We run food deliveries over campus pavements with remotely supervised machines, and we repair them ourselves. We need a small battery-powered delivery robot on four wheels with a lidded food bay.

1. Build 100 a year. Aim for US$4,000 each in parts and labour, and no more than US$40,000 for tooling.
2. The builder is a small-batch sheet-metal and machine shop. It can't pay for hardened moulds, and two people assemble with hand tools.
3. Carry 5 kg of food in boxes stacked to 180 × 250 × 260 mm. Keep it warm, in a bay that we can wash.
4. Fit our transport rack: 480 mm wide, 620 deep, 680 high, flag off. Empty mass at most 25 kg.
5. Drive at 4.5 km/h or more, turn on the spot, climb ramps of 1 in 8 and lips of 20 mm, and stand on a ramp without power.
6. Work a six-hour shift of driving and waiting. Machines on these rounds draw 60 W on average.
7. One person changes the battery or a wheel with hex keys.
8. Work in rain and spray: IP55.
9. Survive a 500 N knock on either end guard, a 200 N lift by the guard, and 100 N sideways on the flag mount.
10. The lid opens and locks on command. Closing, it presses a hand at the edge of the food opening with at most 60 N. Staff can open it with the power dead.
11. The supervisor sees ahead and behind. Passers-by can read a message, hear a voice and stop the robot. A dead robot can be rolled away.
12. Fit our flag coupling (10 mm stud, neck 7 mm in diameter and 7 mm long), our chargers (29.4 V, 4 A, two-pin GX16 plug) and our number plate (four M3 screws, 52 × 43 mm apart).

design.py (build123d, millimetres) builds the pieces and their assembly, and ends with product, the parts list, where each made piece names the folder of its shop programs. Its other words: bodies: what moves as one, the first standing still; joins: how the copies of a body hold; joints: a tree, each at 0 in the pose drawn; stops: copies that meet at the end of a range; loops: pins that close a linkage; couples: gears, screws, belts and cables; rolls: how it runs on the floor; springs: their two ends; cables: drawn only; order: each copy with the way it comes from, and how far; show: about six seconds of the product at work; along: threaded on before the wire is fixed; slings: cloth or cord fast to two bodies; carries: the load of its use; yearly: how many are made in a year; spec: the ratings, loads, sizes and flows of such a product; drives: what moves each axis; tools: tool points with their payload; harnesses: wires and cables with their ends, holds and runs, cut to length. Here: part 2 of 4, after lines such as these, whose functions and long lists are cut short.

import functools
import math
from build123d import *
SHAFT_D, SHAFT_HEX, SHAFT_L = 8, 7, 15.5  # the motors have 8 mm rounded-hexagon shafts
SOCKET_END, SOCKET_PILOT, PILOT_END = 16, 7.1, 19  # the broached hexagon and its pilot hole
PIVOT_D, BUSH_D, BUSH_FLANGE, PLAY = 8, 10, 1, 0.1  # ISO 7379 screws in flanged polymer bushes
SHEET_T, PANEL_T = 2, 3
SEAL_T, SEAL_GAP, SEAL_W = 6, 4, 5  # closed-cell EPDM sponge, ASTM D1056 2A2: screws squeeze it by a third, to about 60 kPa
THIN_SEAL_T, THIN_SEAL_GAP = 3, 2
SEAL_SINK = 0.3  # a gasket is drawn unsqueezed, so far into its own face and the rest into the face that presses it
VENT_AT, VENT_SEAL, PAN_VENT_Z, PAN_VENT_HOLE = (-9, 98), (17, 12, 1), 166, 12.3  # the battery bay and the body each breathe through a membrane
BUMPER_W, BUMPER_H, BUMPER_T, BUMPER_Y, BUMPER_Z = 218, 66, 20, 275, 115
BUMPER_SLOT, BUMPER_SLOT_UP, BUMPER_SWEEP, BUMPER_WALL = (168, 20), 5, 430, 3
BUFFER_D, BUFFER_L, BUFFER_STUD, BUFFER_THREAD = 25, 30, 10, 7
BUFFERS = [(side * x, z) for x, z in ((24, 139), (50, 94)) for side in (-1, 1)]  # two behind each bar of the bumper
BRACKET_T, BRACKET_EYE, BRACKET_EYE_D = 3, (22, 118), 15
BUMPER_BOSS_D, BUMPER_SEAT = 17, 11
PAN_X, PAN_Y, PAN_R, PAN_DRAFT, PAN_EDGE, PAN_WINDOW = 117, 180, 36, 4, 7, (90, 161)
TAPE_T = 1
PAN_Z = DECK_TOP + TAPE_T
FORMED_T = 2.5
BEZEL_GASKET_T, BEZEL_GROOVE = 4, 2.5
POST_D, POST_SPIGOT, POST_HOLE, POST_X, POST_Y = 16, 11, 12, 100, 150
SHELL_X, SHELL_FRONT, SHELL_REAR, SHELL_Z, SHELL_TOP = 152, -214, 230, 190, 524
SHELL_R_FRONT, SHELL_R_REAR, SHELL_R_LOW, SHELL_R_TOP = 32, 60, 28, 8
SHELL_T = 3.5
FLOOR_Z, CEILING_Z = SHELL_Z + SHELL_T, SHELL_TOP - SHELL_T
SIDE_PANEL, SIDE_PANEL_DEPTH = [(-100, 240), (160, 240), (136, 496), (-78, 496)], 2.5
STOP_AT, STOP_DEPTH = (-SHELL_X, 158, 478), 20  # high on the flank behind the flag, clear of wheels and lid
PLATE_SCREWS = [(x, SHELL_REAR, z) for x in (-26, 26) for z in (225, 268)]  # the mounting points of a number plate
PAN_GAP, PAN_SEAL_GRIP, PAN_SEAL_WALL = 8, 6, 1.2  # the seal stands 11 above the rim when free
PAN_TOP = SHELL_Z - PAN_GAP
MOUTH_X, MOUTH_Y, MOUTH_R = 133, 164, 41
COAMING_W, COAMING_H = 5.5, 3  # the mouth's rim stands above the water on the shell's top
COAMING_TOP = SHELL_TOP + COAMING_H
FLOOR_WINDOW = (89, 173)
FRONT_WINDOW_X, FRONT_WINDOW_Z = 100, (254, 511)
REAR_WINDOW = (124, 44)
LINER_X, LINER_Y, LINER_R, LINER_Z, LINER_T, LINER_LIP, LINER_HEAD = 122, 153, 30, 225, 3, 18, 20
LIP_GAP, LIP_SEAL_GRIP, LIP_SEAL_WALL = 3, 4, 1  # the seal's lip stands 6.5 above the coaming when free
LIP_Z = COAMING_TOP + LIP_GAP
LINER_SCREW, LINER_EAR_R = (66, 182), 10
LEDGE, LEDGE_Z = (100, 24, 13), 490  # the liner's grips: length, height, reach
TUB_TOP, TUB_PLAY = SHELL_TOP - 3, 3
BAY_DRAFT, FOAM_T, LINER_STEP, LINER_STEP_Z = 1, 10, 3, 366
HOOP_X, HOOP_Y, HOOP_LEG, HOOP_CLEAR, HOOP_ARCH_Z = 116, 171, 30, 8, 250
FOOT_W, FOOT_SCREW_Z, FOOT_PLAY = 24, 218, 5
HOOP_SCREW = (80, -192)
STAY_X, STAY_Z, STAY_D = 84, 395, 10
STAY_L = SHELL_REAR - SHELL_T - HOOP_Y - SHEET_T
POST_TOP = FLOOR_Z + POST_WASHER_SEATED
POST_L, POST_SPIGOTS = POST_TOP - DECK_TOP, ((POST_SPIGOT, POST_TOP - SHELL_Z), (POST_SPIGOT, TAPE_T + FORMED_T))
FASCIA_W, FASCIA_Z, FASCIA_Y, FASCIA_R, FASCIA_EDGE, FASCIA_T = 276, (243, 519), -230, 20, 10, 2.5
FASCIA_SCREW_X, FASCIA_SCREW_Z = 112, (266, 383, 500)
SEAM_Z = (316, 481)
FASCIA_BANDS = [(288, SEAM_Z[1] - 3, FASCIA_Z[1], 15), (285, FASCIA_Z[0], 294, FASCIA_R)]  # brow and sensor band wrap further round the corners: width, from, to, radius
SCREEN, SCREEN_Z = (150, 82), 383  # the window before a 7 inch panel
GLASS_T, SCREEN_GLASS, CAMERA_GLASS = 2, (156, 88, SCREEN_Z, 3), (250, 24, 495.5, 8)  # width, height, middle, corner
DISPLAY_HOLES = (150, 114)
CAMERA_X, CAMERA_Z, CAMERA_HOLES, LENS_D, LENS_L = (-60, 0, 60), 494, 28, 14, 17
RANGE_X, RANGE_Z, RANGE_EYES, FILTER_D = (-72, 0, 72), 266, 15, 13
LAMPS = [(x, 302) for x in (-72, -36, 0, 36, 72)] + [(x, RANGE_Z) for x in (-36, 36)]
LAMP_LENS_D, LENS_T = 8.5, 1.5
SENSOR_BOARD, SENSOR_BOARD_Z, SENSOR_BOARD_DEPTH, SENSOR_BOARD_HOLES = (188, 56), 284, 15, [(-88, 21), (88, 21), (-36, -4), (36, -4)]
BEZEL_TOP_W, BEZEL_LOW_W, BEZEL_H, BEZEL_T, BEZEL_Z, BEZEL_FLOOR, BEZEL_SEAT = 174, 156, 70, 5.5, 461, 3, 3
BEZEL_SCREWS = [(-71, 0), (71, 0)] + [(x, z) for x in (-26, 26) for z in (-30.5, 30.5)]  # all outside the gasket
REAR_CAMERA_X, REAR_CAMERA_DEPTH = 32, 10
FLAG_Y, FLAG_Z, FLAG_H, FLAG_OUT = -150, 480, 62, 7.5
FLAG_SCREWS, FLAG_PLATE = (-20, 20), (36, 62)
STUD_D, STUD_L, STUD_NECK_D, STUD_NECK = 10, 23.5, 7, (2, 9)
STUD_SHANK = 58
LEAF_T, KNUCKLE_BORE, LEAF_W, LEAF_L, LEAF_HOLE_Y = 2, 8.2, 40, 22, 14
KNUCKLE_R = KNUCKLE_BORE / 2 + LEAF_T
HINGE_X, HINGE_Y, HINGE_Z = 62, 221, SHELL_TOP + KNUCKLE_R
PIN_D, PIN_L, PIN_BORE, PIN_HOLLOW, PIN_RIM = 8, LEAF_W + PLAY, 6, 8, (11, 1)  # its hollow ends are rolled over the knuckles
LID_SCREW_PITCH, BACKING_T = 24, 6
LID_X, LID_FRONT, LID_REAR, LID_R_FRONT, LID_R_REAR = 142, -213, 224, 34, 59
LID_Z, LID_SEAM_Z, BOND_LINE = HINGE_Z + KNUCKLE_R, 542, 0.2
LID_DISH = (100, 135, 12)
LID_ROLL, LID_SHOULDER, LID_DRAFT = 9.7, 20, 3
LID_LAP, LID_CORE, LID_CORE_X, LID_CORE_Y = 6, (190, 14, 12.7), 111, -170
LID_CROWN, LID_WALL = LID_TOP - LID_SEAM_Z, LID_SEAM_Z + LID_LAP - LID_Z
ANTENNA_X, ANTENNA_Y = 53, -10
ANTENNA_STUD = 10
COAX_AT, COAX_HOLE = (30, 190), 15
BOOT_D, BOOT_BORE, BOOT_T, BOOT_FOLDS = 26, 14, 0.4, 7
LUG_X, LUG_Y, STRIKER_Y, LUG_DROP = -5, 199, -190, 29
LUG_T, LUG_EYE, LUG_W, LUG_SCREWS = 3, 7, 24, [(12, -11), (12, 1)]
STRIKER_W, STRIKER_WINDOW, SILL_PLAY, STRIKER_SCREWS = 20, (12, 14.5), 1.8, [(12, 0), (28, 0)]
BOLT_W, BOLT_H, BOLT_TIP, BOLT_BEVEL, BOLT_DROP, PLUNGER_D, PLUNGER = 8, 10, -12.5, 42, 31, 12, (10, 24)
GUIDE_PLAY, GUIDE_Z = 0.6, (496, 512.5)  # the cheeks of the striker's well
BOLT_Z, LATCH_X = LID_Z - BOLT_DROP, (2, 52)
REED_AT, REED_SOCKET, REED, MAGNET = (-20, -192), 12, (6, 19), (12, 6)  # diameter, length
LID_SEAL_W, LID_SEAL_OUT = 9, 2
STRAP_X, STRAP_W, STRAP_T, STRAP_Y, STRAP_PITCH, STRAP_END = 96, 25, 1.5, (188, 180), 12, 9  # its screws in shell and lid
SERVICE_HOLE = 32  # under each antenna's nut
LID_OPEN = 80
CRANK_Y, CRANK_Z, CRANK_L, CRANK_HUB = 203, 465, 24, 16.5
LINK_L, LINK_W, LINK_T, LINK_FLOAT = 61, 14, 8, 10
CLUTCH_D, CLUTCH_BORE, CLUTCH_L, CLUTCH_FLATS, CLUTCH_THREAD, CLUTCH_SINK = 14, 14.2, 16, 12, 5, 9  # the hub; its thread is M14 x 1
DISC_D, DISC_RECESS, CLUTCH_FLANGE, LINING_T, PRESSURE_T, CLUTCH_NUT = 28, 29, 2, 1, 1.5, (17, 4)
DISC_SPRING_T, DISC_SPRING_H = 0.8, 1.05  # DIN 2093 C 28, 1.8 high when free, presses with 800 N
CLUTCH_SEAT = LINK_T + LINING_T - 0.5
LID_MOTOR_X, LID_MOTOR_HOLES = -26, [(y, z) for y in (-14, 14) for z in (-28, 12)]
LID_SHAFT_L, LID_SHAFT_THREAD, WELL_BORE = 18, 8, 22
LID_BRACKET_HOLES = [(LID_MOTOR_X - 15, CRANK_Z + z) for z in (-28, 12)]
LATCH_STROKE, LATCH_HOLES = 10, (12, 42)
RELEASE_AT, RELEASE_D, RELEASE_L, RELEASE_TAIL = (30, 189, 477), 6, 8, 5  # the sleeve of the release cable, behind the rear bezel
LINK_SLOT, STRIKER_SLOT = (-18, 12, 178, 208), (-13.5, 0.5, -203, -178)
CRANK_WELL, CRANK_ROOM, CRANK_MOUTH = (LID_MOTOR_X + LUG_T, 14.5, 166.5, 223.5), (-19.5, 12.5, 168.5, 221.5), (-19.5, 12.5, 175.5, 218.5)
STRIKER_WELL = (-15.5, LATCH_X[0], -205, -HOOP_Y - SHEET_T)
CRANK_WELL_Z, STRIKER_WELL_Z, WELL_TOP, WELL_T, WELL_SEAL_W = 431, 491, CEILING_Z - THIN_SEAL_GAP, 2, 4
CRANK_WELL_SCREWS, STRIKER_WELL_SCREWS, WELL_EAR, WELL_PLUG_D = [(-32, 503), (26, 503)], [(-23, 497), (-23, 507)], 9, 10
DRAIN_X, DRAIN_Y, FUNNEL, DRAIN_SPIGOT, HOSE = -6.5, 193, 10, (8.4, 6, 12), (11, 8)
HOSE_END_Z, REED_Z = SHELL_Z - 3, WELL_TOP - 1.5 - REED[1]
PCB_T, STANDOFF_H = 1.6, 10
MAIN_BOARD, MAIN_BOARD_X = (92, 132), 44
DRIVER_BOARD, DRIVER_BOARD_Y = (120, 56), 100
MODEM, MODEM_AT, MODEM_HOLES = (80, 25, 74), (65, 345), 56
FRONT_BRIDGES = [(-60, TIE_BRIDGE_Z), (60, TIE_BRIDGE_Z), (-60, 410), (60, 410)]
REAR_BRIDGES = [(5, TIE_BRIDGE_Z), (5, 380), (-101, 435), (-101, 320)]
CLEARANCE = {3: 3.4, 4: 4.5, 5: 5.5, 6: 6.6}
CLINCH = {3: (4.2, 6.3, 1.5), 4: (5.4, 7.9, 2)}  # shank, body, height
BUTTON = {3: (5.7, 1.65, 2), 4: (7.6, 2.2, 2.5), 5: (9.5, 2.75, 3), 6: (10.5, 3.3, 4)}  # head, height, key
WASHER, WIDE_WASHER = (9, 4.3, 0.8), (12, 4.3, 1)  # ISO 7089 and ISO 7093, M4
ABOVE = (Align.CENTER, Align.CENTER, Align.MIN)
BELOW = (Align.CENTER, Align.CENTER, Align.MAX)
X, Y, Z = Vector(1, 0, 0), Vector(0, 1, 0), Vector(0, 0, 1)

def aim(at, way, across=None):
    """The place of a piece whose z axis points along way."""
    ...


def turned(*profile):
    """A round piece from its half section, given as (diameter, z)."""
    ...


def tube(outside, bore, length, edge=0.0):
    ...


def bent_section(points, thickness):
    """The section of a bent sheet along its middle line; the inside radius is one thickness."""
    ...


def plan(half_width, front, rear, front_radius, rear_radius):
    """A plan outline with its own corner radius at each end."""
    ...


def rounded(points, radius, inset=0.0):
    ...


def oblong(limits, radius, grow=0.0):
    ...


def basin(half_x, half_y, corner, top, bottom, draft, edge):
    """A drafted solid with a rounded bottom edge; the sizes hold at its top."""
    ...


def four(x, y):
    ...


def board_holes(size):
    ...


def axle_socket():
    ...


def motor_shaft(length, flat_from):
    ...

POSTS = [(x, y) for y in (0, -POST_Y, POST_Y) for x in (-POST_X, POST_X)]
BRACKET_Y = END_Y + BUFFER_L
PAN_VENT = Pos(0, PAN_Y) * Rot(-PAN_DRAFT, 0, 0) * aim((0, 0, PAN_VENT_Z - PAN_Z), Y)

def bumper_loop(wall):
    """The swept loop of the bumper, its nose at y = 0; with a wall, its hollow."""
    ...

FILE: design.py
def make_bumper():
    """A closed tube. Each screw passes through a post that joins its two faces, and clamps it to a buffer."""
    back = BRACKET_Y + BRACKET_T - BUMPER_Y
    posts = [aim((x, back, z - BUMPER_Z), Y) for x, z in BUFFERS]
    outlets = [(x, -BUMPER_H / 2) for x in (-74, 0, 74)] + [(0, BUMPER_SLOT_UP + BUMPER_SLOT[1] / 2)]
    with BuildPart() as hollow:
        add(bumper_loop(BUMPER_WALL))
        with Locations(*posts):
            Cylinder(BUMPER_BOSS_D / 2, -back, align=ABOVE, mode=Mode.SUBTRACT)
    hollow = hollow.part
    with BuildPart() as bumper:
        add(bumper_loop(0))
        with Locations(*posts):
            Cylinder(BUMPER_BOSS_D / 2, -back - BUMPER_T, align=ABOVE)
        add(hollow, mode=Mode.SUBTRACT)
        with Locations(*[aim((x, 0, z - BUMPER_Z), Y) for x, z in BUFFERS]):
            CounterBoreHole(CLEARANCE[6] / 2, BUTTON[6][0] / 2 + 0.35, -back - BUMPER_SEAT)
        with Locations(*[aim((x, -BUMPER_T / 2 - x**2 / (2 * BUMPER_SWEEP), z), -Z) for x, z in outlets]):  # powder and water leave by these
            Hole(2.5, BUMPER_WALL + 1)
    return bumper.part


def make_bumper_buffer():
    return turned(*tip(6, BUFFER_STUD), (6, 0), (BUFFER_D, 0), (BUFFER_D, BUFFER_L), (6, BUFFER_L), (6, BUFFER_L - BUFFER_THREAD), (0, BUFFER_L - BUFFER_THREAD))


def pan_body(wall=0.0, above=0.0):
    grow = (PAN_TOP + above - PAN_Z) * math.tan(math.radians(PAN_DRAFT)) - wall
    return basin(PAN_X + grow, PAN_Y + grow, PAN_R + grow, PAN_TOP - PAN_Z + above, wall, PAN_DRAFT, PAN_EDGE - wall)


def pan_window():
    with BuildSketch() as outline:
        RectangleRounded(2 * PAN_WINDOW[0], 2 * PAN_WINDOW[1], 14)
    return outline.sketch


def make_belly_pan():
    with BuildPart() as pan:
        add(pan_body())
        add(pan_body(FORMED_T, 1), mode=Mode.SUBTRACT)
        with BuildSketch():
            add(pan_window())
            with Locations(*POSTS):
                Circle(POST_HOLE / 2)
        extrude(amount=2 * FORMED_T, mode=Mode.SUBTRACT)
        with Locations(PAN_VENT):
            Hole(PAN_VENT_HOLE / 2, 2 * FORMED_T)
    return pan.part


def make_pan_tape():
    """Closed-cell acrylic foam, adhesive on both faces: it bonds and seals the pan's whole land to the deck."""
    with BuildPart() as tape:
        with BuildSketch():
            RectangleRounded(2 * (PAN_X - PAN_EDGE), 2 * (PAN_Y - PAN_EDGE), PAN_R - PAN_EDGE)
            add(pan_window(), mode=Mode.SUBTRACT)
            with Locations(*POSTS):
                Circle(POST_HOLE / 2, mode=Mode.SUBTRACT)
        extrude(amount=TAPE_T)
    return tape.part


def gasket(half_x, half_y, radius, width, thickness):
    with BuildPart() as ring:
        with BuildSketch():
            RectangleRounded(2 * half_x, 2 * half_y, radius)
            RectangleRounded(2 * (half_x - width), 2 * (half_y - width), radius - width, mode=Mode.SUBTRACT)
        extrude(amount=thickness)
    return ring.part


def seal_ring(section, half_x, half_y, radius):
    """An extruded profile, joined to a ring; the section's x counts outward from the ring's line."""
    with BuildSketch() as line:
        RectangleRounded(2 * half_x, 2 * half_y, radius)
    with BuildPart() as ring:
        sweep(Plane.XZ * Pos(half_x, 0) * section, path=line.wire())
    return ring.part


def make_pan_gasket():
    """Its channel grips the pan's rim from both sides; the shell's floor flattens its hollow bulb by 3 mm. Drawn as fitted."""
    flare = (PAN_TOP - PAN_Z) * math.tan(math.radians(PAN_DRAFT)) - FORMED_T / 2
    wall, bulb = PAN_SEAL_WALL, PAN_GAP + SEAL_SINK - 0.5
    with BuildSketch() as section:
        with Locations((0, wall)):
            Rectangle(FORMED_T + 2 * wall, PAN_SEAL_GRIP + wall, rotation=-PAN_DRAFT, align=(Align.CENTER, Align.MAX))
        Rectangle(FORMED_T - 0.4, 2 * PAN_SEAL_GRIP, rotation=-PAN_DRAFT, align=(Align.CENTER, Align.MAX), mode=Mode.SUBTRACT)
        with Locations((0, 0.5 + bulb / 2)):
            SlotOverall(bulb + 3, bulb)
            SlotOverall(bulb + 3 - 2 * wall, bulb - 2 * wall, mode=Mode.SUBTRACT)
    return seal_ring(section.sketch, PAN_X + flare, PAN_Y + flare, PAN_R + flare)


def tapped_spacer(outside, length, thread, drill, spigots=()):
    """A bar tapped at both ends; its spigots, the upper one first, are (diameter, length)."""
    with BuildPart() as spacer:
        add(turned((thread, 0), (outside, 0), (outside, length), (thread, length), (thread, length - 13), (drill, length - 13), (drill, length - 15), (0, length - 16),
                   (0, 16), (drill, 15), (drill, 13), (thread, 13)))
        for (d, reach), end in zip(spigots, (aim((0, 0, length), -Z), Pos())):
            with Locations(end):
                add(tube(2 * outside, d, reach), mode=Mode.SUBTRACT)
    return spacer.part


def make_post():
    """Its spigots pass through pan and shell, so that both screws clamp metal; a rubber washer takes up the spread of the shell's wall."""
    return tapped_spacer(POST_D, POST_L, 5, 4.2, POST_SPIGOTS)


def make_wall_stay():
    return tapped_spacer(STAY_D, STAY_L, 4, 3.3)


# ================================================================ body
FASCIA_SCREWS = [(x, z) for x in (-FASCIA_SCREW_X, FASCIA_SCREW_X) for z in FASCIA_SCREW_Z]
HINGE_SCREWS = [(x + k * LID_SCREW_PITCH / 2, HINGE_Y - LEAF_HOLE_Y) for x in (-HINGE_X, HINGE_X) for k in (-1, 1)]
STRAP_SCREWS, STRAP_LID_SCREWS = ([(x + k * STRAP_PITCH / 2, y) for x in (-STRAP_X, STRAP_X) for k in (-1, 1)] for y in STRAP_Y)
LINER_SCREWS = [(i * LINER_SCREW[0], j * LINER_SCREW[1]) for j in (-1, 1) for i in (-1, 1)]
HOOP_SCREWS = [(-HOOP_SCREW[0], HOOP_SCREW[1]), HOOP_SCREW]
FRONT_HOOP_NUTS, REAR_HOOP_NUTS = HOOP_SCREWS + LINER_SCREWS[:2], HINGE_SCREWS + STRAP_SCREWS + LINER_SCREWS[2:]


@functools.cache
def shell_body(wall=0.0):
    with BuildPart() as solid:
        outline = plan(SHELL_X - wall, SHELL_FRONT + wall, SHELL_REAR - wall, SHELL_R_FRONT - wall, SHELL_R_REAR - wall)
        extrude(Plane.XY.offset(SHELL_Z + wall) * outline, SHELL_TOP - SHELL_Z - 2 * wall)
        fillet(solid.edges().group_by(Axis.Z)[0], SHELL_R_LOW - wall)
        fillet(solid.edges().group_by(Axis.Z)[-1], SHELL_R_TOP - wall)
        crest = COAMING_W - wall * math.tan(math.radians(45 / 2))
        for z, grow in ((SHELL_TOP, crest + COAMING_H), (COAMING_TOP, crest)):  # the coaming
            with BuildSketch(Plane.XY.offset(z - wall)):
                RectangleRounded(2 * (MOUTH_X + grow), 2 * (MOUTH_Y + grow), MOUTH_R + grow)
        loft(ruled=True)
        for side in (-1, 1):  # a sunken panel stiffens each flank
            steps = ((SHELL_X + 1, -2), (SHELL_X - SIDE_PANEL_DEPTH, 5))
            loft([Plane.YZ.offset(side * (x - wall)) * rounded(SIDE_PANEL, 16, inset - wall / 4) for x, inset in steps], ruled=True, mode=Mode.SUBTRACT)
    return solid.part


def shell_windows():
    """The routed openings of each wall: the wall's outer plane, and the openings as drawn on it."""
    with BuildSketch() as top:
        RectangleRounded(2 * MOUTH_X, 2 * MOUTH_Y, MOUTH_R)
        add([oblong(LINK_SLOT, 4), oblong(STRIKER_SLOT, 4)])
        with Locations(COAX_AT):
            Circle(COAX_HOLE / 2)
    with BuildSketch() as floor:
        RectangleRounded(2 * FLOOR_WINDOW[0], 2 * FLOOR_WINDOW[1], 14)
    with BuildSketch() as front:
        with Locations((0, sum(FRONT_WINDOW_Z) / 2)):
            RectangleRounded(2 * FRONT_WINDOW_X, FRONT_WINDOW_Z[1] - FRONT_WINDOW_Z[0], 7)
    with BuildSketch() as rear:
        with Locations((0, BEZEL_Z)):
            RectangleRounded(*REAR_WINDOW, 8)
    return [(Plane((0, 0, SHELL_Z), X, -Z), floor.sketch), (Plane.XY.offset(COAMING_TOP), top.sketch),
            (Plane.XZ.offset(-SHELL_FRONT), front.sketch), (Plane((0, SHELL_REAR, 0), -X, Y), rear.sketch)]


SHELL_HOLES = (  # mouth, outward direction, diameter
    [((x, y, SHELL_TOP), Z, 5) for x, y in FRONT_HOOP_NUTS + REAR_HOOP_NUTS]
    + [((x, y, SHELL_Z), -Z, POST_HOLE) for x, y in POSTS]
    + [((DRAIN_X, y, SHELL_Z), -Z, HOSE[0] - 0.5) for y in (-DRAIN_Y, DRAIN_Y)]
    + [((x, SHELL_FRONT, z), -Y, 5) for x, z in FASCIA_SCREWS]
    + [((x, SHELL_REAR, STAY_Z), Y, 5) for x in (-STAY_X, STAY_X)]
    + [((x, SHELL_REAR, BEZEL_Z + z), Y, 4) for x, z in BEZEL_SCREWS]
    + [(mouth, Y, 4) for mouth in PLATE_SCREWS]
    + [((-SHELL_X, FLAG_Y, FLAG_Z + z), -X, CLEARANCE[4]) for z in FLAG_SCREWS] + [(STOP_AT, -X, 16.5)])


def make_shell():
    with BuildPart() as shell:
        add(shell_body())
        add(shell_body(SHELL_T), mode=Mode.SUBTRACT)
        for wall, openings in shell_windows():
            extrude(wall * openings, COAMING_H + SHELL_T + 1, both=True, mode=Mode.SUBTRACT)
        for mouth, way, d in SHELL_HOLES:
            with Locations(aim(mouth, way)):
                Hole(d / 2, 2 * SHELL_T + 1)
    return shell.part


def bay_body(grow, top):
    """The liner's outside, grown all round by so much."""
    wider = grow + (top - LIP_Z) * math.tan(math.radians(BAY_DRAFT))
    return basin(LINER_X + wider, LINER_Y + wider, LINER_R + wider, top, LINER_Z - TUB_PLAY - grow, BAY_DRAFT, 12 + grow)


def liner_body(wall=0.0, above=0.0):
    """A step at half height keeps the long walls flat."""
    inset = wall - above * math.tan(math.radians(BAY_DRAFT))
    with BuildPart() as solid:
        for step, bottom in ((0, LINER_STEP_Z), (LINER_STEP, LINER_Z)):
            add(basin(LINER_X - inset - step, LINER_Y - inset - step, LINER_R - inset - step, LIP_Z + above, bottom + wall, BAY_DRAFT, 12 - wall))
        with Locations(aim((0, 0, LEDGE_Z), X), aim((0, 0, LEDGE_Z), -X)):  # fingers lift it by these ledges
            add(basin(LEDGE[0] / 2 + wall, LEDGE[1] / 2 + wall, 9 + wall, LINER_X, LINER_X - LEDGE[2] - wall, 3, 4 + wall), mode=Mode.SUBTRACT)
        fillet([edge for face in solid.faces() for mouth in face.inner_wires() for edge in mouth.edges()], 6 - wall)
    return solid.part


def throat(solid, z):
    return solid.faces().filter_by(Plane.XY).sort_by(lambda face: abs(face.center().Z - z))[0].inner_wires()[0].edges()


def liner_moulding(wall=0.0):
    """The liner as it leaves its mould: a closed head stands on its lip, and is routed off."""
    head = LINER_LIP + 8 - wall
    with BuildPart() as solid:
        with BuildSketch(Plane.XY.offset(LIP_Z + wall)):
            RectangleRounded(2 * (LINER_X + head), 2 * (LINER_SCREW[1] + LINER_EAR_R - LINER_LIP + head), LINER_R + head)
        extrude(amount=LINER_HEAD - 2 * wall)
        fillet(solid.edges().filter_by(Axis.Z, reverse=True), 7 - wall)
        add(liner_body(wall, 5))
        fillet(throat(solid, LIP_Z + wall), LINER_T + wall)
    return solid.part


def liner_lip():
    edge = LINER_Y + LINER_LIP
    with BuildSketch() as outline:
        RectangleRounded(2 * (LINER_X + LINER_LIP), 2 * edge, LINER_R + LINER_LIP)
        with GridLocations(2 * LINER_SCREW[0], 1, 2, 1):
            SlotCenterToCenter(2 * LINER_SCREW[1], 2 * LINER_EAR_R, rotation=90)
        fillet(outline.vertices().filter_by(lambda corner: abs(abs(corner.Y) - edge) < 1 and abs(corner.X) < LINER_X - LINER_R - 1), LINER_EAR_R)
    return outline.sketch


def make_liner():
    """A closed, washable bin; its lip overhangs the shell's coaming, and its screws stand outside the seal, on spacers."""
    with BuildPart() as liner:
        add(liner_body())
        extrude(Plane.XY.offset(LIP_Z) * liner_lip(), LINER_T)
        fillet(throat(liner, LIP_Z), LINER_T)
        add(liner_body(LINER_T, 5), mode=Mode.SUBTRACT)
        fillet(throat(liner, LIP_Z + LINER_T), 2 * LINER_T)
        with Locations(*at_height(LINER_SCREWS, LIP_Z + LINER_T)):
            Hole(2.5, LINER_T)
    return liner.part


def make_liner_gasket():
    """Its channel grips the edge of the shell's mouth. Its thin lip is bent 3.5 mm by the liner with 11 N in all, follows the spread of both mouldings,
    and opens outward, so that a jet presses it shut. Drawn as fitted."""
    wall, reach = LIP_SEAL_WALL, LINER_X + LINER_LIP - MOUTH_X - 1
    with BuildSketch() as section:
        with Locations((-wall, -SHELL_T / 2)):
            Rectangle(LIP_SEAL_GRIP + wall, SHELL_T + 2 * wall, align=(Align.MIN, Align.CENTER))
        with Locations((0, -SHELL_T / 2)):
            Rectangle(2 * LIP_SEAL_GRIP, SHELL_T - 0.4, align=(Align.MIN, Align.CENTER), mode=Mode.SUBTRACT)
        Polygon((-wall, wall), (0, 0.5), (reach, LIP_GAP - 0.3), (reach - 0.2, LIP_GAP + SEAL_SINK), (-wall, wall + 0.4), align=None)
    return seal_ring(section.sketch, MOUTH_X, MOUTH_Y, MOUTH_R)


def tub_body():
    with BuildPart() as solid:
        add(bay_body(FOAM_T + 0.3, TUB_TOP))
        with Locations(*four(105, 75)):  # feet on the shell's floor
            add(basin(11, 30, 6, LINER_Z - TUB_PLAY, FLOOR_Z, 2, 3))
    return solid.part


def tub_room():
    return Pos(0, 0, 0.3) * bay_body(0.3, TUB_TOP + 1)


def make_insulating_tub():
    with BuildPart() as tub:  # expanded polypropylene
        add(tub_body())
        add(tub_room(), mode=Mode.SUBTRACT)
    return tub.part


def hoop(end, reach, windows, notch, bridges, holes, top_nuts):
    """A frame across the body, with a flange under the shell's top; a well stands in its notch."""
    web, top = end * (HOOP_Y + SHEET_T / 2), CEILING_Z - SHEET_T / 2
    with BuildPart() as frame:
        extrude(Plane.YZ * bent_section([(web, FLOOR_Z + HOOP_CLEAR), (web, top), (end * reach, top)], SHEET_T), HOOP_X, both=True)
        chamfer(frame.edges().filter_by(Axis.Z).group_by(Axis.Y)[0 if end < 0 else -1], 16)
        with BuildSketch(Plane.XZ):
            with Locations((0, FLOOR_Z)):
                RectangleRounded(2 * (HOOP_X - HOOP_LEG), 2 * (HOOP_ARCH_Z - FLOOR_Z), 12)
            add([oblong(window, 8) for window in windows] + [oblong((*notch, LID_Z), 3)])
            with Locations(*bridges), GridLocations(10, 1, 2, 1):  # bridges for cable ties
                SlotOverall(9, 3, rotation=90)
            for x, z, d in holes + [(x, FOOT_SCREW_Z, CLINCH[4][0]) for x in (-POST_X, POST_X)]:
                with Locations((x, z)):
                    Circle(d / 2)
        extrude(amount=reach, both=True, mode=Mode.SUBTRACT)
        with Locations(*at_height(top_nuts, CEILING_Z)):
            Hole(CLINCH[4][0] / 2, SHEET_T)
    return frame.part


def make_hoop_foot():
    """Its slot lets the hoop rise to the ceiling of each moulding before the screw is tightened."""
    upright, screw = HOOP_Y - SHEET_T / 2 - POST_Y, FOOT_SCREW_Z - POST_TOP
    with BuildPart() as foot:
        extrude(Plane.YZ * bent_section([(-10, SHEET_T / 2), (upright, SHEET_T / 2), (upright, screw + FOOT_PLAY + 7)], SHEET_T), FOOT_W / 2, both=True)
        Hole(CLEARANCE[5] / 2)
        with BuildSketch(Plane.XZ):
            with Locations((0, screw)):
                SlotCenterToCenter(2 * FOOT_PLAY, CLEARANCE[4], rotation=90)
        extrude(amount=-upright - SHEET_T, mode=Mode.SUBTRACT)
    return foot.part


MODEM_SCREWS = [(MODEM_AT[0] + x, MODEM_AT[1]) for x in (-MODEM_HOLES / 2, MODEM_HOLES / 2)]


def make_front_hoop():
    holes = [(x, z, CLEARANCE[3]) for x, z in STRIKER_WELL_SCREWS + [(x, BOLT_Z) for x in LATCH_HOLES]]
    return hoop(-1, 205, [(-86, 86, 278, 396), (-86, 86, 424, 488)], (-26.5, 6, 513), FRONT_BRIDGES, holes, FRONT_HOOP_NUTS)


def make_rear_hoop():
    """Through its upper left window, fingers and a spanner reach the modem's jacks from the empty bay."""
    windows = [(-86, -12, 278, 378), (24, 86, 278, 330), (-86, -58, 420, 500), (33, 86, 408, 492), (33, 74, 362, 440)]
    holes = [(x, z, CLEARANCE[4]) for x, z in LID_BRACKET_HOLES + [(-STAY_X, STAY_Z), (STAY_X, STAY_Z)]] + [(x, z, CLEARANCE[3]) for x, z in MODEM_SCREWS + CRANK_WELL_SCREWS]
    with BuildPart() as frame:
        add(hoop(1, 215, windows, (-24.5, 18, 424), REAR_BRIDGES, holes, REAR_HOOP_NUTS))
        with Locations((*COAX_AT, CEILING_Z)):
            Hole(COAX_HOLE / 2 + 2, SHEET_T)
    return frame.part


def well(outside, room, mouth, floor, drain_y):
    """A closed pocket under a slot of the shell's top: what runs in leaves by a funnel and a hose, and never meets the electronics."""
    drain = (DRAIN_X - 3.5, DRAIN_X + 3.5, drain_y - 3.5, drain_y + 3.5)
    with BuildPart() as pocket:
        extrude(Plane.XY.offset(WELL_TOP) * oblong(mouth, 1.5, WELL_SEAL_W), -WELL_T)
        for limits, wall, mode in ((outside, 0, Mode.ADD), (room, WELL_T, Mode.SUBTRACT)):
            section = Plane.XY.offset(floor + wall) * oblong(limits, 1.5)
            extrude(section, WELL_TOP - floor - 2 * wall, mode=mode)
            loft([section, Plane.XY.offset(floor + wall - FUNNEL) * oblong(drain, 2, WELL_T - wall)], ruled=True, mode=mode)
        extrude(Plane.XY.offset(WELL_TOP) * oblong(mouth, 1.5), -WELL_T, mode=Mode.SUBTRACT)
        with Locations(aim((DRAIN_X, drain_y, floor - FUNNEL), -Z)):
            add(tube(*DRAIN_SPIGOT))
            Hole(DRAIN_SPIGOT[1] / 2, WELL_T)
    return pocket.part


def make_crank_well():
    """It is bedded on the motor's bracket with sealant, and bridges the hoop's notch."""
    (left, right), web = CRANK_WELL[:2], HOOP_Y + SHEET_T
    with BuildPart() as pocket:
        add(well(CRANK_WELL, CRANK_ROOM, CRANK_MOUTH, CRANK_WELL_Z, DRAIN_Y))
        with BuildSketch(Plane.XZ.offset(-web)):  # ears
            for (x, z), wall in zip(CRANK_WELL_SCREWS, CRANK_ROOM):
                add(oblong((min(x - 5, wall), max(x + 5, wall), z - 6, z + 6), 1.5))
        extrude(amount=-WELL_EAR)
        with Locations(*[aim((x, web, z), -Y) for x, z in CRANK_WELL_SCREWS]):
            Hole(1.2, WELL_EAR)
        x, y, z = RELEASE_AT
        with BuildSketch(Plane.XZ.offset(-y)):  # lug for the release cable
            add(oblong((right - WELL_T, x + 7, z - 7, z + 7), 1.5))
            with Locations((x, z)):
                Circle(RELEASE_D / 2 + 0.1, mode=Mode.SUBTRACT)
        extrude(amount=-RELEASE_L)
        with Locations(aim((left, CRANK_Y, CRANK_Z), X)):
            Hole(WELL_BORE / 2, CRANK_ROOM[0] - left)
            with Locations(*LID_MOTOR_HOLES):  # blind pockets over the motor's screws
                Hole(BUTTON[4][0] / 2 + 0.4, BUTTON[4][1] + 0.2)
        with Locations(aim((right, CRANK_Y, CRANK_Z), X)):  # way in for the clutch's screw
            Hole(WELL_PLUG_D / 2, WELL_T)
    return pocket.part


def make_striker_well():
    """The latch is bedded on it with sealant. Two cheeks lead the striker in and hold the shut lid sideways; the far one is the bolt's keeper."""
    web, (left, right, front, rear) = -HOOP_Y - SHEET_T, STRIKER_SLOT
    (x, low), (_, high) = STRIKER_WELL_SCREWS
    with BuildPart() as pocket:
        add(well(STRIKER_WELL, STRIKER_SLOT, STRIKER_SLOT, STRIKER_WELL_Z, -DRAIN_Y))
        extrude(Plane.XZ.offset(-web) * oblong((x - 4, STRIKER_SLOT[0], low - 4, high + 4), 1.5), WELL_EAR)
        with Locations(*[aim((x, web, z), Y) for x, z in STRIKER_WELL_SCREWS]):
            Hole(1.2, WELL_EAR)
        with Locations((*REED_AT, WELL_TOP)):  # a dry socket for the tip of the reed switch
            Cylinder(REED[0] / 2 + WELL_T, REED_SOCKET, align=BELOW)
        with Locations((*REED_AT, REED_Z)):
            Cylinder(REED[0] / 2 + 0.15, REED[1], align=ABOVE, mode=Mode.SUBTRACT)
        for wall, face in ((left, LUG_X - LUG_T - GUIDE_PLAY), (right, LUG_X + GUIDE_PLAY)):
            with BuildSketch(Plane.XZ.offset(-front)):
                Polygon((wall, GUIDE_Z[0] - 3), (face, GUIDE_Z[0]), (face, GUIDE_Z[1]), (wall, WELL_TOP), align=None)
            extrude(amount=rear - front, dir=Y)
        with Locations((BOLT_TIP - 0.8, STRIKER_Y, BOLT_Z)):
            Box(LATCH_X[1], BOLT_W + 1, BOLT_H + 1, align=(Align.MIN, Align.CENTER, Align.CENTER), mode=Mode.SUBTRACT)
    return pocket.part


def well_gasket(mouth):
    with BuildPart() as ring:
        with BuildSketch():
            add(oblong(mouth, 1.5, WELL_SEAL_W))
            add(oblong(mouth, 1.5), mode=Mode.SUBTRACT)
        extrude(amount=THIN_SEAL_T)
    return ring.part


def make_crank_well_gasket():
    return well_gasket(CRANK_MOUTH)


def make_striker_well_gasket():
    return well_gasket(STRIKER_SLOT)


def make_drain_hose(floor):
    """It is squeezed in its hole in the shell's floor, and ends outside the belly pan."""
    return tube(*HOSE, floor - FUNNEL - HOSE_END_Z)


# The fascia is drawn face up: x across, y is the height, z = 0 its front.
FASCIA_DEPTH = SHELL_FRONT - FASCIA_Y
FASCIA_PLACE = aim((0, FASCIA_Y, 0), -Y)
PAD_DEPTH = GLASS_T + 2
CAMERA_DEPTH = GLASS_T + 0.5 + LENS_L
DISPLAY_EAR = 5
CAMERA_SCREWS = [(k * CAMERA_HOLES / 2, k * CAMERA_HOLES / 2) for k in (-1, 1)]
DISPLAY_SCREWS = [(x, SCREEN_Z + z) for x, z in four(DISPLAY_HOLES[0] / 2, DISPLAY_HOLES[1] / 2)]
GASKET_HALF = (FRONT_WINDOW_X + 5.5, (FRONT_WINDOW_Z[1] - FRONT_WINDOW_Z[0]) / 2 + 5.2)


def fascia_body(wall=0.0):
    with BuildPart() as solid:
        for width, low, high, radius in [(FASCIA_W, *FASCIA_Z, FASCIA_R), *FASCIA_BANDS]:
            with BuildPart() as slab:
                extrude(Plane.XY.offset(-wall) * oblong((-width / 2, width / 2, low, high), radius, -wall), -2 * FASCIA_DEPTH)
                fillet(slab.edges().group_by(Axis.Z)[-1], FASCIA_EDGE - wall)
    return solid.part


def pane(glass, grow=0.0):
    width, height, middle, corner = glass
    with BuildSketch() as outline:
        with Locations((0, middle)):
            RectangleRounded(width + 2 * grow, height + 2 * grow, corner + grow)
    return outline.sketch

def make_fascia():
    eyes = [(x + k * RANGE_EYES / 2, RANGE_Z) for x in RANGE_X for k in (-1, 1)]
    bosses = (  # places, depth, diameter, hole, hole depth
        (FASCIA_SCREWS, FASCIA_DEPTH, 11, 5, 10),
        (DISPLAY_SCREWS, PAD_DEPTH + DISPLAY_EAR, 7, 2.4, 7.2),
        ([(x, SENSOR_BOARD_Z + z) for x, z in SENSOR_BOARD_HOLES], SENSOR_BOARD_DEPTH, 7, 2.4, 8),
        ([(x + i, CAMERA_Z + j) for x in CAMERA_X for i, j in CAMERA_SCREWS], CAMERA_DEPTH, 5, 1.7, 7))
    with BuildPart() as fascia:
        add(fascia_body())
        with BuildSketch(Plane.XY.offset(-5)):  # drip nose under the middle
            with Locations((0, FASCIA_Z[0])):
                SlotOverall(32, 13)
        extrude(amount=-FASCIA_DEPTH)
        add(fascia_body(FASCIA_T), mode=Mode.SUBTRACT)
        add(FASCIA_PLACE.inverse() * shell_body(-0.6), mode=Mode.SUBTRACT)
        with BuildPart(mode=Mode.SUBTRACT):  # seams between brow, screen and sensor band
            with Locations(*[(0, z) for z in SEAM_Z]):
                Box(FASCIA_W + 2, 1.5, 3.5 * FASCIA_DEPTH)
            add(fascia_body(0.8), mode=Mode.SUBTRACT)
        for glass, margin in ((SCREEN_GLASS, 7), (CAMERA_GLASS, 2.5)):
            extrude(Plane.XY.offset(-GLASS_T) * pane(glass, margin), GLASS_T - PAD_DEPTH)
        with Locations((0, sum(FRONT_WINDOW_Z) / 2, SEAL_GAP - FASCIA_DEPTH)):  # sealing rib
            add(gasket(GASKET_HALF[0] - 1.5, GASKET_HALF[1] - 1.5, 8.5, 2, FASCIA_DEPTH - SEAL_GAP - 2.2))
        for places, depth, d, hole, deep in bosses:
            with Locations(*[(x, z, -depth) for x, z in places]):
                Cylinder(d / 2, depth - GLASS_T - 0.2, align=ABOVE)
                Cylinder(hole / 2, deep, align=ABOVE, mode=Mode.SUBTRACT)
        for glass in (SCREEN_GLASS, CAMERA_GLASS):
            extrude(pane(glass, 0.4), -GLASS_T, mode=Mode.SUBTRACT)
        with BuildSketch():
            with Locations((0, SCREEN_Z)):
                RectangleRounded(*SCREEN, 2)
            with Locations(*[(x, CAMERA_Z) for x in CAMERA_X]):
                Circle(LENS_D / 2 + 0.5)
        extrude(amount=-PAD_DEPTH, mode=Mode.SUBTRACT)
        with BuildSketch():  # a shallow port round each range sensor
            with Locations(*[(x, RANGE_Z) for x in RANGE_X]):
                RectangleRounded(34, 19, 6)
        extrude(amount=-0.6, mode=Mode.SUBTRACT)
        for places, d in ((eyes, FILTER_D), (LAMPS, LAMP_LENS_D)):
            with Locations(*places):
                CounterBoreHole(d / 2 - 1.5, d / 2 + 0.15, LENS_T, FASCIA_T)
    return fascia.part


def make_fascia_gasket():
    return gasket(*GASKET_HALF, 10, SEAL_W, SEAL_T)


def make_screen_glass():
    with BuildPart() as glass:
        extrude(pane(SCREEN_GLASS), GLASS_T)
    return glass.part


def make_camera_glass():
    with BuildPart() as glass:
        extrude(pane(CAMERA_GLASS), GLASS_T)
    return glass.part


def make_range_filter():
    with BuildPart() as disc:
        Cylinder(FILTER_D / 2, LENS_T, align=ABOVE)
    return disc.part


def make_lamp_lens():
    with BuildPart() as disc:
        Cylinder(LAMP_LENS_D / 2, LENS_T, align=ABOVE)
    return disc.part


def make_rear_bezel():
    corners = [(-BEZEL_LOW_W / 2, -BEZEL_H / 2), (BEZEL_LOW_W / 2, -BEZEL_H / 2), (BEZEL_TOP_W / 2, BEZEL_H / 2), (-BEZEL_TOP_W / 2, BEZEL_H / 2)]
    with BuildPart() as bezel:  # drawn as seen from behind the robot
        extrude(rounded(corners, 13), BEZEL_T)
        fillet(bezel.edges().group_by(Axis.Z)[-1], 2.5)
        for z, grow in ((BEZEL_FLOOR, 0), (BEZEL_T, 10)):  # the recess
            with BuildSketch(Plane.XY.offset(z)):
                RectangleRounded(116 + grow, 40 + grow, 12 + grow / 2)
        loft(ruled=True, mode=Mode.SUBTRACT)
        with BuildSketch():  # camera pod and the ridge beside it
            SlotOverall(84, 16)
            with Locations((-REAR_CAMERA_X, 0)):
                Circle(17)
        extrude(amount=BEZEL_T + 1)
        fillet(bezel.edges().group_by(Axis.Z)[-1], 2)
        with Locations((0, 0, -3)):  # spigot in the shell's window
            add(gasket(REAR_WINDOW[0] / 2 - 0.5, REAR_WINDOW[1] / 2 - 0.5, 7.5, 2, 3))
        add(gasket(REAR_WINDOW[0] / 2 + 5, REAR_WINDOW[1] / 2 + 5, 13, 4, BEZEL_GROOVE), mode=Mode.SUBTRACT)
        with Locations((-REAR_CAMERA_X, 0)):
            Hole(LENS_D / 2 + 0.15)
            with Locations((0, 0, (BEZEL_T + 1) / 2)):  # groove of the O-ring 14 x 2 round the lens
                Cylinder(LENS_D / 2 + 1.55, 2.6, mode=Mode.SUBTRACT)
            with Locations(*[(x, y, -REAR_CAMERA_DEPTH) for x, y in CAMERA_SCREWS]):
                Cylinder(2.5, REAR_CAMERA_DEPTH, align=ABOVE)
                Cylinder(0.85, 7, align=ABOVE, mode=Mode.SUBTRACT)
        with Locations(*at_height(BEZEL_SCREWS, BEZEL_T)):
            CounterBoreHole(CLEARANCE[3] / 2 + 0.1, 3.1, BEZEL_T - BEZEL_SEAT)
    return bezel.part


def make_bezel_gasket():
    return gasket(REAR_WINDOW[0] / 2 + 4.5, REAR_WINDOW[1] / 2 + 4.5, 12.5, 3, BEZEL_GASKET_T)


def make_lens_seal():
    with BuildPart() as ring:
        Torus(LENS_D / 2 + 1, 1)
    return ring.part


def make_flag_socket():
    with BuildPart() as socket:  # x points out from the shell's flank
        with BuildSketch() as section:
            Polygon((0, -15), (2 * FLAG_OUT, -7), (2 * FLAG_OUT, 7), (0, 15), align=None)
            fillet(section.vertices().group_by(Axis.X)[-1], 7)
        extrude(amount=FLAG_H / 2, both=True)
        fillet(socket.edges().filter_by(Axis.Z, reverse=True).filter_by_position(Axis.X, 1, 2 * FLAG_OUT), 2.5)
        with Locations((FLAG_OUT, 0)):
            Hole(STUD_D / 2 + 0.15)
        with Locations(*[aim((0, 0, z), -X) for z in FLAG_SCREWS]):
            Hole(CLEARANCE[4] / 2, FLAG_OUT)
    return socket.part


def make_flag_stud():
    """The flag pole's quick-release coupling snaps over its head. Its shank runs on through the socket, and two screws draw it to the plate inside the shell."""
    low, high = STUD_NECK
    with BuildPart() as stud:
        add(turned((0, -STUD_SHANK), (STUD_D, -STUD_SHANK), (STUD_D, low), (STUD_NECK_D, low), (STUD_NECK_D, high), (STUD_D, high), (STUD_D, STUD_L - 1.5), (STUD_D - 3, STUD_L), (0, STUD_L)))
        with Locations(*[aim((0, 0, z - FLAG_H / 2), X) for z in FLAG_SCREWS]):
            Hole(2)
    return stud.part


def make_flag_plate():
    with BuildPart() as plate:
        with BuildSketch():
            RectangleRounded(*FLAG_PLATE, 6)
            with Locations(*[(0, z) for z in FLAG_SCREWS]):
                Circle(CLEARANCE[4] / 2, mode=Mode.SUBTRACT)
        extrude(amount=SHEET_T)
    return plate.part


# ================================================================ lid
def lid_plan(inset):
    return plan(LID_X - inset, LID_FRONT + inset, LID_REAR - inset, LID_R_FRONT - inset, LID_R_REAR - inset)


def lid_dome(wall=0.0, below=0.0):
    """The lid's crown: a skirt, a rolled edge, a gentle shoulder and a flat top for the antennas."""
    rows = [(wall + z * math.tan(math.radians(LID_DRAFT)), z) for z in (-20, LID_ROLL - wall)] + [(LID_SHOULDER, LID_CROWN - wall)]
    with BuildPart() as dome:
        loft([Plane.XY.offset(z) * lid_plan(inset) for inset, z in rows], ruled=True)
        fillet(dome.edges().group_by(Axis.Z)[2], 5 - wall)
        fillet(dome.edges().group_by(Axis.Z)[-1], 60)
        split(bisect_by=Plane.XY.offset(-below))
    return dome.part


def make_lid_skin():
    with BuildPart() as skin:
        add(lid_dome())
        add(lid_dome(FORMED_T, 1), mode=Mode.SUBTRACT)
        with Locations((-ANTENNA_X, ANTENNA_Y), (ANTENNA_X, ANTENNA_Y)):
            Hole(6.25)
    return skin.part


def lid_panel_body(wall=0.0, above=0.0):
    """Its wall nests in the skin's skirt, which centres the skin, laps the bond and sheds rain past it."""
    draft = math.tan(math.radians(LID_DRAFT))
    with BuildPart() as solid:
        loft([Plane.XY.offset(z) * lid_plan(FORMED_T + BOND_LINE + wall + (LID_LAP + LID_WALL - z) * draft) for z in (wall, LID_WALL + above)], ruled=True)
        fillet(solid.edges().group_by(Axis.Z)[0], 5.5 - wall)
        add(basin(LID_DISH[0] - wall / 2, LID_DISH[1] - wall / 2, 40 - wall / 2, wall + 1, wall - LID_DISH[2], 35, 10 - wall))
    return solid.part


LUG_LID_SCREWS = [(LUG_X + x, LUG_Y + y) for x, y in LUG_SCREWS]
STRIKER_LID_SCREWS = [(LUG_X + x, STRIKER_Y + y) for x, y in STRIKER_SCREWS]
BEAM_SCREWS = HINGE_SCREWS + LUG_LID_SCREWS + STRAP_LID_SCREWS
LID_SCREWS = BEAM_SCREWS + STRIKER_LID_SCREWS


def make_lid_panel():
    with BuildPart() as panel:
        add(lid_panel_body())
        add(lid_panel_body(FORMED_T, 1), mode=Mode.SUBTRACT)
        with Locations(*LID_SCREWS):
            Hole(CLEARANCE[4] / 2, FORMED_T + 1)
        with Locations(COAX_AT):
            Hole(5, FORMED_T + 1)
        with Locations((-ANTENNA_X, ANTENNA_Y), (ANTENNA_X, ANTENNA_Y)):
            Hole(SERVICE_HOLE / 2)
    return panel.part


def make_lid_core():
    """Bonded between panel and skin, three set the lid's height and close it to a box."""
    with BuildPart() as core:
        with BuildSketch():
            RectangleRounded(*LID_CORE[:2], 3)
        extrude(amount=LID_CORE[2])
    return core.part


def make_plug(d, wall):
    return turned((0, -1.5), (d + 5, -1.5), (d + 6, 0), (d + 0.6, 0), (d + 0.6, wall), (d + 2, wall), (d - 1, wall + 1), (0, wall + 1))


def make_lid_gasket():
    """A soft silicone V, 7 high when free, whose thin lip bends onto the liner's rim and opens outward, so that a jet presses it shut.
    It rings the food alone: slots, cables and screws lie outside it."""
    gap = LID_Z - LIP_Z - LINER_T
    with BuildSketch() as section:
        Polygon((0, 0), (0, -1), (LID_SEAL_W - 0.2, -gap - 0.3), (LID_SEAL_W, 0.3 - gap), (1.8, -0.8), (LID_SEAL_W, -0.8), (LID_SEAL_W, 0), align=None)
    return seal_ring(section.sketch, LINER_X + LID_SEAL_OUT, LINER_Y + LID_SEAL_OUT, LINER_R + LID_SEAL_OUT)


def beam_outline():
    right = [(15, 181), (24, 199.5), (58, 199.5), (82, 176), (82, 166), (106, 140), (106, 100), (118, 100), (118, 182), (96, 213)]
    return rounded(right + [(-x, y) for x, y in right[::-1]], 4)


def backing_outline():
    with BuildSketch() as outline:
        add(oblong((-45, 55, STRIKER_Y - 13, STRIKER_Y + 9), 4))
        with Locations(REED_AT):
            Circle(MAGNET[0] / 2 + 0.15, mode=Mode.SUBTRACT)
    return outline.sketch


def tapped_plate(outline, screws):
    with BuildPart() as plate:
        extrude(outline, BACKING_T, dir=Z)
        with Locations(*screws):
            Hole(2)
    return plate.part


def make_lid_beam():
    """Inside the lid, it ties hinges, lug and straps together, and spreads their forces over the panel."""
    return tapped_plate(beam_outline(), BEAM_SCREWS)


def make_backing_plate():
    return tapped_plate(backing_outline(), STRIKER_LID_SCREWS)


def strap_fold():
    """Where a check strap folds under the shut lid, behind its screws and away from the seal. It is taut two degrees past the open lid, between the rims of its washers."""
    low, high = (Vector(0, y + WASHER[0] / 2 - HINGE_Y, side * (KNUCKLE_R - STRAP_T / 2)) for y, side in zip(STRAP_Y, (-1, 1)))
    length = (high.rotate(Axis.X, -LID_OPEN - 2) - low).length
    return round(HINGE_Y + (low.Y + high.Y + length - math.pi * high.Z) / 2, 1)


def make_check_strap():
    fold = strap_fold()
    with BuildPart() as strap:  # the origin is the middle of its fold
        with BuildSketch(Plane.YZ):
            Circle(KNUCKLE_R)
            Circle(KNUCKLE_R - STRAP_T, mode=Mode.SUBTRACT)
            Rectangle(KNUCKLE_R, 2 * KNUCKLE_R, align=(Align.MIN, Align.CENTER), mode=Mode.SUBTRACT)
            for y, z in zip(STRAP_Y, (-KNUCKLE_R, KNUCKLE_R - STRAP_T)):
                with Locations((0, z)):
                    Rectangle(fold - y + STRAP_END, STRAP_T, align=Align.MIN)
        extrude(amount=STRAP_W / 2, both=True)
        with Locations(*[(0, fold - y, side * KNUCKLE_R) for y, side in zip(STRAP_Y, (-1, 1))]), GridLocations(STRAP_PITCH, 1, 2, 1):
            Hole(CLEARANCE[4] / 2, STRAP_T)
    return strap.part


def leaf_blade():
    with BuildSketch() as blade:
        Polygon((-LEAF_W / 2, -LEAF_L), (LEAF_W / 2, -LEAF_L), (LEAF_W / 2, 0), (PLAY, 0), (PLAY, -KNUCKLE_R - 1), (-LEAF_W / 2, -KNUCKLE_R - 1), align=None)
        fillet(blade.vertices().group_by(Axis.Y)[0], 3)
        with Locations((0, -LEAF_HOLE_Y)), GridLocations(LID_SCREW_PITCH, 1, 2, 1):
            Circle(CLEARANCE[4] / 2, mode=Mode.SUBTRACT)
    return blade.sketch


def make_hinge_leaf(right=False):
    """The two hinges are of opposite hand, so that the lid's knuckles are shut in between those of the shell."""
    with BuildPart() as leaf:  # the pin lies along x; two leaves, one turned over, make a hinge
        extrude(Plane.XY.offset(-KNUCKLE_R) * leaf_blade(), LEAF_T)
        with BuildSketch(Plane.YZ.offset(PLAY)):
            Circle(KNUCKLE_R)
            Circle(KNUCKLE_BORE / 2, mode=Mode.SUBTRACT)
            Rectangle(KNUCKLE_R, KNUCKLE_R, align=Align.MAX, mode=Mode.SUBTRACT)
        extrude(amount=LEAF_W / 2 - PLAY)
        if right:
            mirror(about=Plane.YZ, mode=Mode.REPLACE)
    return leaf.part


def make_hinge_pin(rim=PIN_RIM):
    d, high = rim
    end = [(0, PIN_HOLLOW + 1.1), (PIN_BORE, PIN_HOLLOW), (PIN_BORE, -high), (d, -high), (d, 0)] + [(PIN_D, 0)] * (d > PIN_D)
    return turned(*end, *[(across, PIN_L - z) for across, z in end[::-1]])


def lug_section(screws, drop):
    return Plane.XZ * bent_section([(screws[-1][0] + 7, -LUG_T / 2), (-LUG_T / 2, -LUG_T / 2), (-LUG_T / 2, -drop)], LUG_T)


def make_lid_lug():
    with BuildPart() as lug:
        extrude(Pos(0, LUG_EYE) * lug_section(LUG_SCREWS, LUG_DROP), LUG_W, dir=-Y)
        with BuildSketch(Plane.YZ):  # the leg tapers to its eye
            Polygon((LUG_EYE - LUG_W, -LUG_DROP), (-LUG_EYE, -LUG_DROP), (LUG_EYE - LUG_W, -LUG_DROP / 2), align=None)
        extrude(amount=-LUG_T, mode=Mode.SUBTRACT)
        with Locations(*LUG_SCREWS):
            Hole(CLEARANCE[4] / 2)
        with Locations(aim((0, 0, -LUG_DROP), -X)):
            Cylinder(LUG_EYE, LUG_T, align=ABOVE)
            Hole(3.1, LUG_T)
    return lug.part


def make_striker():
    sill = BOLT_DROP + BOLT_H / 2 + SILL_PLAY
    with BuildPart() as striker:  # its foot pushes the bolt back by the bevel; the bolt finds the window with the lid a little high
        extrude(lug_section(STRIKER_SCREWS, sill + 4), STRIKER_W / 2, both=True)
        fillet(striker.edges().filter_by(Axis.X).group_by(Axis.Z)[0], 3)
        with Locations(*STRIKER_SCREWS):
            Hole(CLEARANCE[4] / 2)
        with BuildSketch(Plane.YZ):
            with Locations((0, STRIKER_WINDOW[1] / 2 - sill)):
                RectangleRounded(*STRIKER_WINDOW, 1.5)
        extrude(amount=-LUG_T, mode=Mode.SUBTRACT)
    return striker.part


def crank_outline():
    with BuildSketch() as outline:
        Circle(CRANK_HUB)
        SlotCenterPoint((CRANK_L / 2, 0), (CRANK_L, 0), 13)
        fillet(outline.vertices().filter_by_position(Axis.X, 5, CRANK_HUB - 0.5), 6)
    return outline.sketch


def make_lid_crank():
    with BuildPart() as crank:
        extrude(crank_outline(), LINK_T)
        with Locations((0, 0, LINK_T)):
            CounterBoreHole(CLUTCH_D / 2, DISC_RECESS / 2, CLUTCH_FLANGE + LINING_T)
        with Locations((CRANK_L, 0)):
            Hole(3)
    return crank.part


def make_clutch_hub():
    """A disc spring clamps the crank between two linings, against this flange. It slips at 4.5 N m when a hand forces the lid shut, and the spring takes up the wear;
    the reed switch then gives the angle sensor its new zero. z = 0 is the flange's face."""
    seat = CLUTCH_D - PLAY / 2
    with BuildPart() as hub:
        add(turned((CLUTCH_SINK, 0), (DISC_D, 0), (DISC_D, CLUTCH_FLANGE), (seat, CLUTCH_FLANGE), (seat, CLUTCH_L - 0.6), (seat - 1.2, CLUTCH_L),
                   (SHAFT_D + 0.4, CLUTCH_L), (SOCKET_PILOT, CLUTCH_L - 0.65), (SOCKET_PILOT, (CLUTCH_SINK - SOCKET_PILOT) / 2)))
        extrude(axle_socket(), CLUTCH_L, mode=Mode.SUBTRACT)
        with Locations((0, 0, CLUTCH_SEAT)), PolarLocations(CLUTCH_FLATS / 2, 2):
            Box(2, CLUTCH_D, CLUTCH_L, align=(Align.MIN, Align.CENTER, Align.MIN), mode=Mode.SUBTRACT)
    return hub.part


def make_pressure_plate():
    """The hub's flats hold it, so that slip cannot turn the nut."""
    with BuildPart() as plate:
        Cylinder(DISC_D / 2, PRESSURE_T, align=ABOVE)
        with BuildSketch():
            Circle(CLUTCH_BORE / 2)
            Rectangle(CLUTCH_FLATS + 2 * PLAY, DISC_D, mode=Mode.INTERSECT)
        extrude(amount=PRESSURE_T, mode=Mode.SUBTRACT)
    return plate.part


def make_disc_spring():
    return turned((DISC_D, 0), (DISC_D, DISC_SPRING_T), (CLUTCH_BORE, DISC_SPRING_H), (CLUTCH_BORE, DISC_SPRING_H - DISC_SPRING_T))


def link_outline():
    with BuildSketch() as outline:
        with Locations(((LINK_L - LINK_FLOAT) / 2, 0)):
            SlotCenterToCenter(LINK_L + LINK_FLOAT, LINK_W)
        with Locations((-LINK_FLOAT / 2, 0)):
            SlotCenterToCenter(LINK_FLOAT, PIVOT_D + 2 * PLAY, mode=Mode.SUBTRACT)
    return outline.sketch


def make_lid_link():
    """It only pushes: the lid's weight keeps the crank's screw at the head of the slot, and over the last 25 degrees the motor cannot pull the lid onto a finger."""
    with BuildPart() as link:
        extrude(link_outline(), LINK_T)
        with Locations((LINK_L, 0)):
            Hole((PIVOT_D + PLAY) / 2)
    return link.part


def make_lid_motor_bracket():
    foot = HOOP_Y + SHEET_T + LUG_T / 2 - CRANK_Y
    with BuildPart() as bracket:  # the origin is the middle of the shaft at the gearbox's face
        extrude(Plane.XY.offset(-38) * bent_section([(-26, foot), (LUG_T / 2, foot), (LUG_T / 2, 20.5)], LUG_T), 60, dir=Z)
        with BuildSketch(Plane.YZ):
            Circle(7.1)
            with Locations(*LID_MOTOR_HOLES):
                Circle(CLEARANCE[4] / 2)
        extrude(amount=LUG_T, mode=Mode.SUBTRACT)
        with Locations(*[aim((x - LID_MOTOR_X, foot, z - CRANK_Z), Y) for x, z in LID_BRACKET_HOLES]):
            Hole(CLINCH[4][0] / 2, LUG_T)
    return bracket.part


def make_lid_motor():
    with BuildPart() as case:  # 5840 worm gearbox, its motor hanging below
        with Locations((-17, 0, -11)):
            Box(34, 40, 58)
        fillet(case.edges().filter_by(Axis.X), 4)
        with Locations((-17, 0, -40)):
            Cylinder(15.5, 70, align=BELOW)
        with Locations((-17, 0, -110)):
            Box(15.4, 6.3, 10, mode=Mode.SUBTRACT)
        with Locations(Plane.YZ):
            Cylinder(7, 2, align=ABOVE)
            Hole(SHAFT_D / 2 + 0.025, 12.1)
            with Locations(*LID_MOTOR_HOLES):
                Hole(2, 8)
    return case.part


def make_lid_motor_shaft():
    with BuildPart() as shaft:  # a screw in its end keeps the clutch on the hexagon
        add(motor_shaft(LID_SHAFT_L, LUG_X - CLUTCH_L - LID_MOTOR_X + 0.2))
        with Locations((0, 0, LID_SHAFT_L)):
            Hole(2, LID_SHAFT_THREAD)
    return shaft.part


def make_latch():
    back = -HOOP_Y - SHEET_T - STRIKER_Y
    with BuildPart() as case:
        with Locations((sum(LATCH_X) / 2, back - 13.5, 0)):
            Box(LATCH_X[1] - LATCH_X[0], 27, 18)
        Box(2 * (PLUNGER[0] + LATCH_STROKE + 1), BOLT_W + 0.1, BOLT_H + 0.1, mode=Mode.SUBTRACT)
        with Locations(aim((PLUNGER[0], 0, 0), X)):
            Cylinder(PLUNGER_D / 2 + 0.05, PLUNGER[1] - PLUNGER[0] + LATCH_STROKE, align=ABOVE, mode=Mode.SUBTRACT)
            Cylinder(1.6, LATCH_X[1], align=ABOVE, mode=Mode.SUBTRACT)  # the release cable reaches the plunger's tail
        with Locations(*[aim((x, back, 0), Y) for x in LATCH_HOLES]):
            Hole(1.5, 8)
        with Locations((43, 0, -9)):
            Box(12.9, 6.3, 10, mode=Mode.SUBTRACT)
    return case.part


def make_latch_bolt():
    crest = BOLT_TIP + BOLT_H * math.tan(math.radians(BOLT_BEVEL))
    with BuildPart() as bolt:
        with BuildSketch(Plane.XZ):
            Polygon((BOLT_TIP, -BOLT_H / 2), (PLUNGER[0], -BOLT_H / 2), (PLUNGER[0], BOLT_H / 2), (crest, BOLT_H / 2), align=None)
        extrude(amount=BOLT_W / 2, both=True)
        with Locations(aim((PLUNGER[0], 0, 0), X)):
            Cylinder(PLUNGER_D / 2, PLUNGER[1] - PLUNGER[0], align=ABOVE)
    return bolt.part


def make_release_sleeve():
    return turned((3.1, -2), (RELEASE_D + 3, -2), (RELEASE_D + 3, 0), (RELEASE_D, 0), (RELEASE_D, RELEASE_L), (3.1, RELEASE_L))


def make_release_knob():
    """With the power dead, the rear bezel is unscrewed and this knob pulled: it draws the bolt, and the lid is lifted against its clutch."""
    return turned((0, -RELEASE_L - RELEASE_TAIL), (3, -RELEASE_L - RELEASE_TAIL), (3, 0), (6, 0), (6, 5), (14, 6), (14, 8), (0, 8))


def rod(d, length):
    with BuildPart() as piece:
        Cylinder(d / 2, length, align=ABOVE)
    return piece.part


def fin(rows):
    """A radome lofted through (z, front, rear, half width)."""
    with BuildPart() as radome:
        for z, front, rear, half in rows:
            with BuildSketch(Plane.XY.offset(z)):
                with Locations((0, (front + rear) / 2)):
                    SlotOverall(rear - front, 2 * half, rotation=90)
        loft()
    return radome.part


def on_stud(*radomes):
    with BuildPart() as antenna:
        add(radomes)
        Cylinder(6, ANTENNA_STUD, align=BELOW)
    return antenna.part


def make_lte_antenna():
    return on_stud(fin([(0, -60, 56, 20), (7, -58, 55, 17), (18, -48, 53, 13.5), (31, -32, 50, 9.5), (41, -16, 47, 7), (46, 0, 42, 3)]))


def make_gnss_antenna():
    return on_stud(fin([(0, -60, 56, 21), (8, -58, 55, 20), (16, -50, 52, 16), (21, -38, 46, 8)]),
                   fin([(9, -50, 50, 11), (23, -38, 49, 9), (34, -26, 48, 7.5), (42, -14, 46, 6), (46, 0, 42, 2.5)]))


def make_coax_grommet():
    return turned((4, -1.5), (13, -1.5), (13, 0), (10.2, 0), (10.2, FORMED_T), (11.6, FORMED_T), (10, FORMED_T + 1), (4, FORMED_T + 1))


def make_coax_boot():
    """The antennas' leads pass from lid to shell inside it. Its collar is snapped into the shell's top, its cuff bonded under the lid; it draws out to 77 mm."""
    high = LID_Z - SHELL_TOP
    rise = (high - 1 - BOOT_T) / (2 * BOOT_FOLDS - 1)
    folds = [((BOOT_BORE, BOOT_D)[k % 2], 1 + k * rise) for k in range(2 * BOOT_FOLDS - 1)]
    collar = [(COAX_HOLE - 3.5, 1 + BOOT_T), (COAX_HOLE - 3.5, -SHELL_T - 1.5), (COAX_HOLE, -SHELL_T - 1.5), (COAX_HOLE + 2, -SHELL_T), (COAX_HOLE + 0.4, -SHELL_T),
              (COAX_HOLE + 0.4, 0), (COAX_HOLE + 5, 0), (COAX_HOLE + 5, 0.8)]
    cuff = [(BOOT_BORE + 1, high - 2 * BOOT_T), (BOOT_D, high - 2 * BOOT_T), (BOOT_D, high), (BOOT_BORE, high)]
    return turned(*collar, *[(d + 1, z) for d, z in folds], *cuff, *[(d, z + BOOT_T) for d, z in folds[::-1]])


# ================================================================ electronics
def circuit_board(size, holes):
    with BuildPart() as board:
        with BuildSketch():
            Rectangle(*size)
            with Locations(*holes):
                Circle(1.6, mode=Mode.SUBTRACT)
        extrude(amount=PCB_T)
    return board.part


def make_main_board():
    return circuit_board(MAIN_BOARD, board_holes(MAIN_BOARD))


def make_driver_board():
    return circuit_board(DRIVER_BOARD, board_holes(DRIVER_BOARD))


def make_sensor_board():
    return circuit_board(SENSOR_BOARD, SENSOR_BOARD_HOLES)
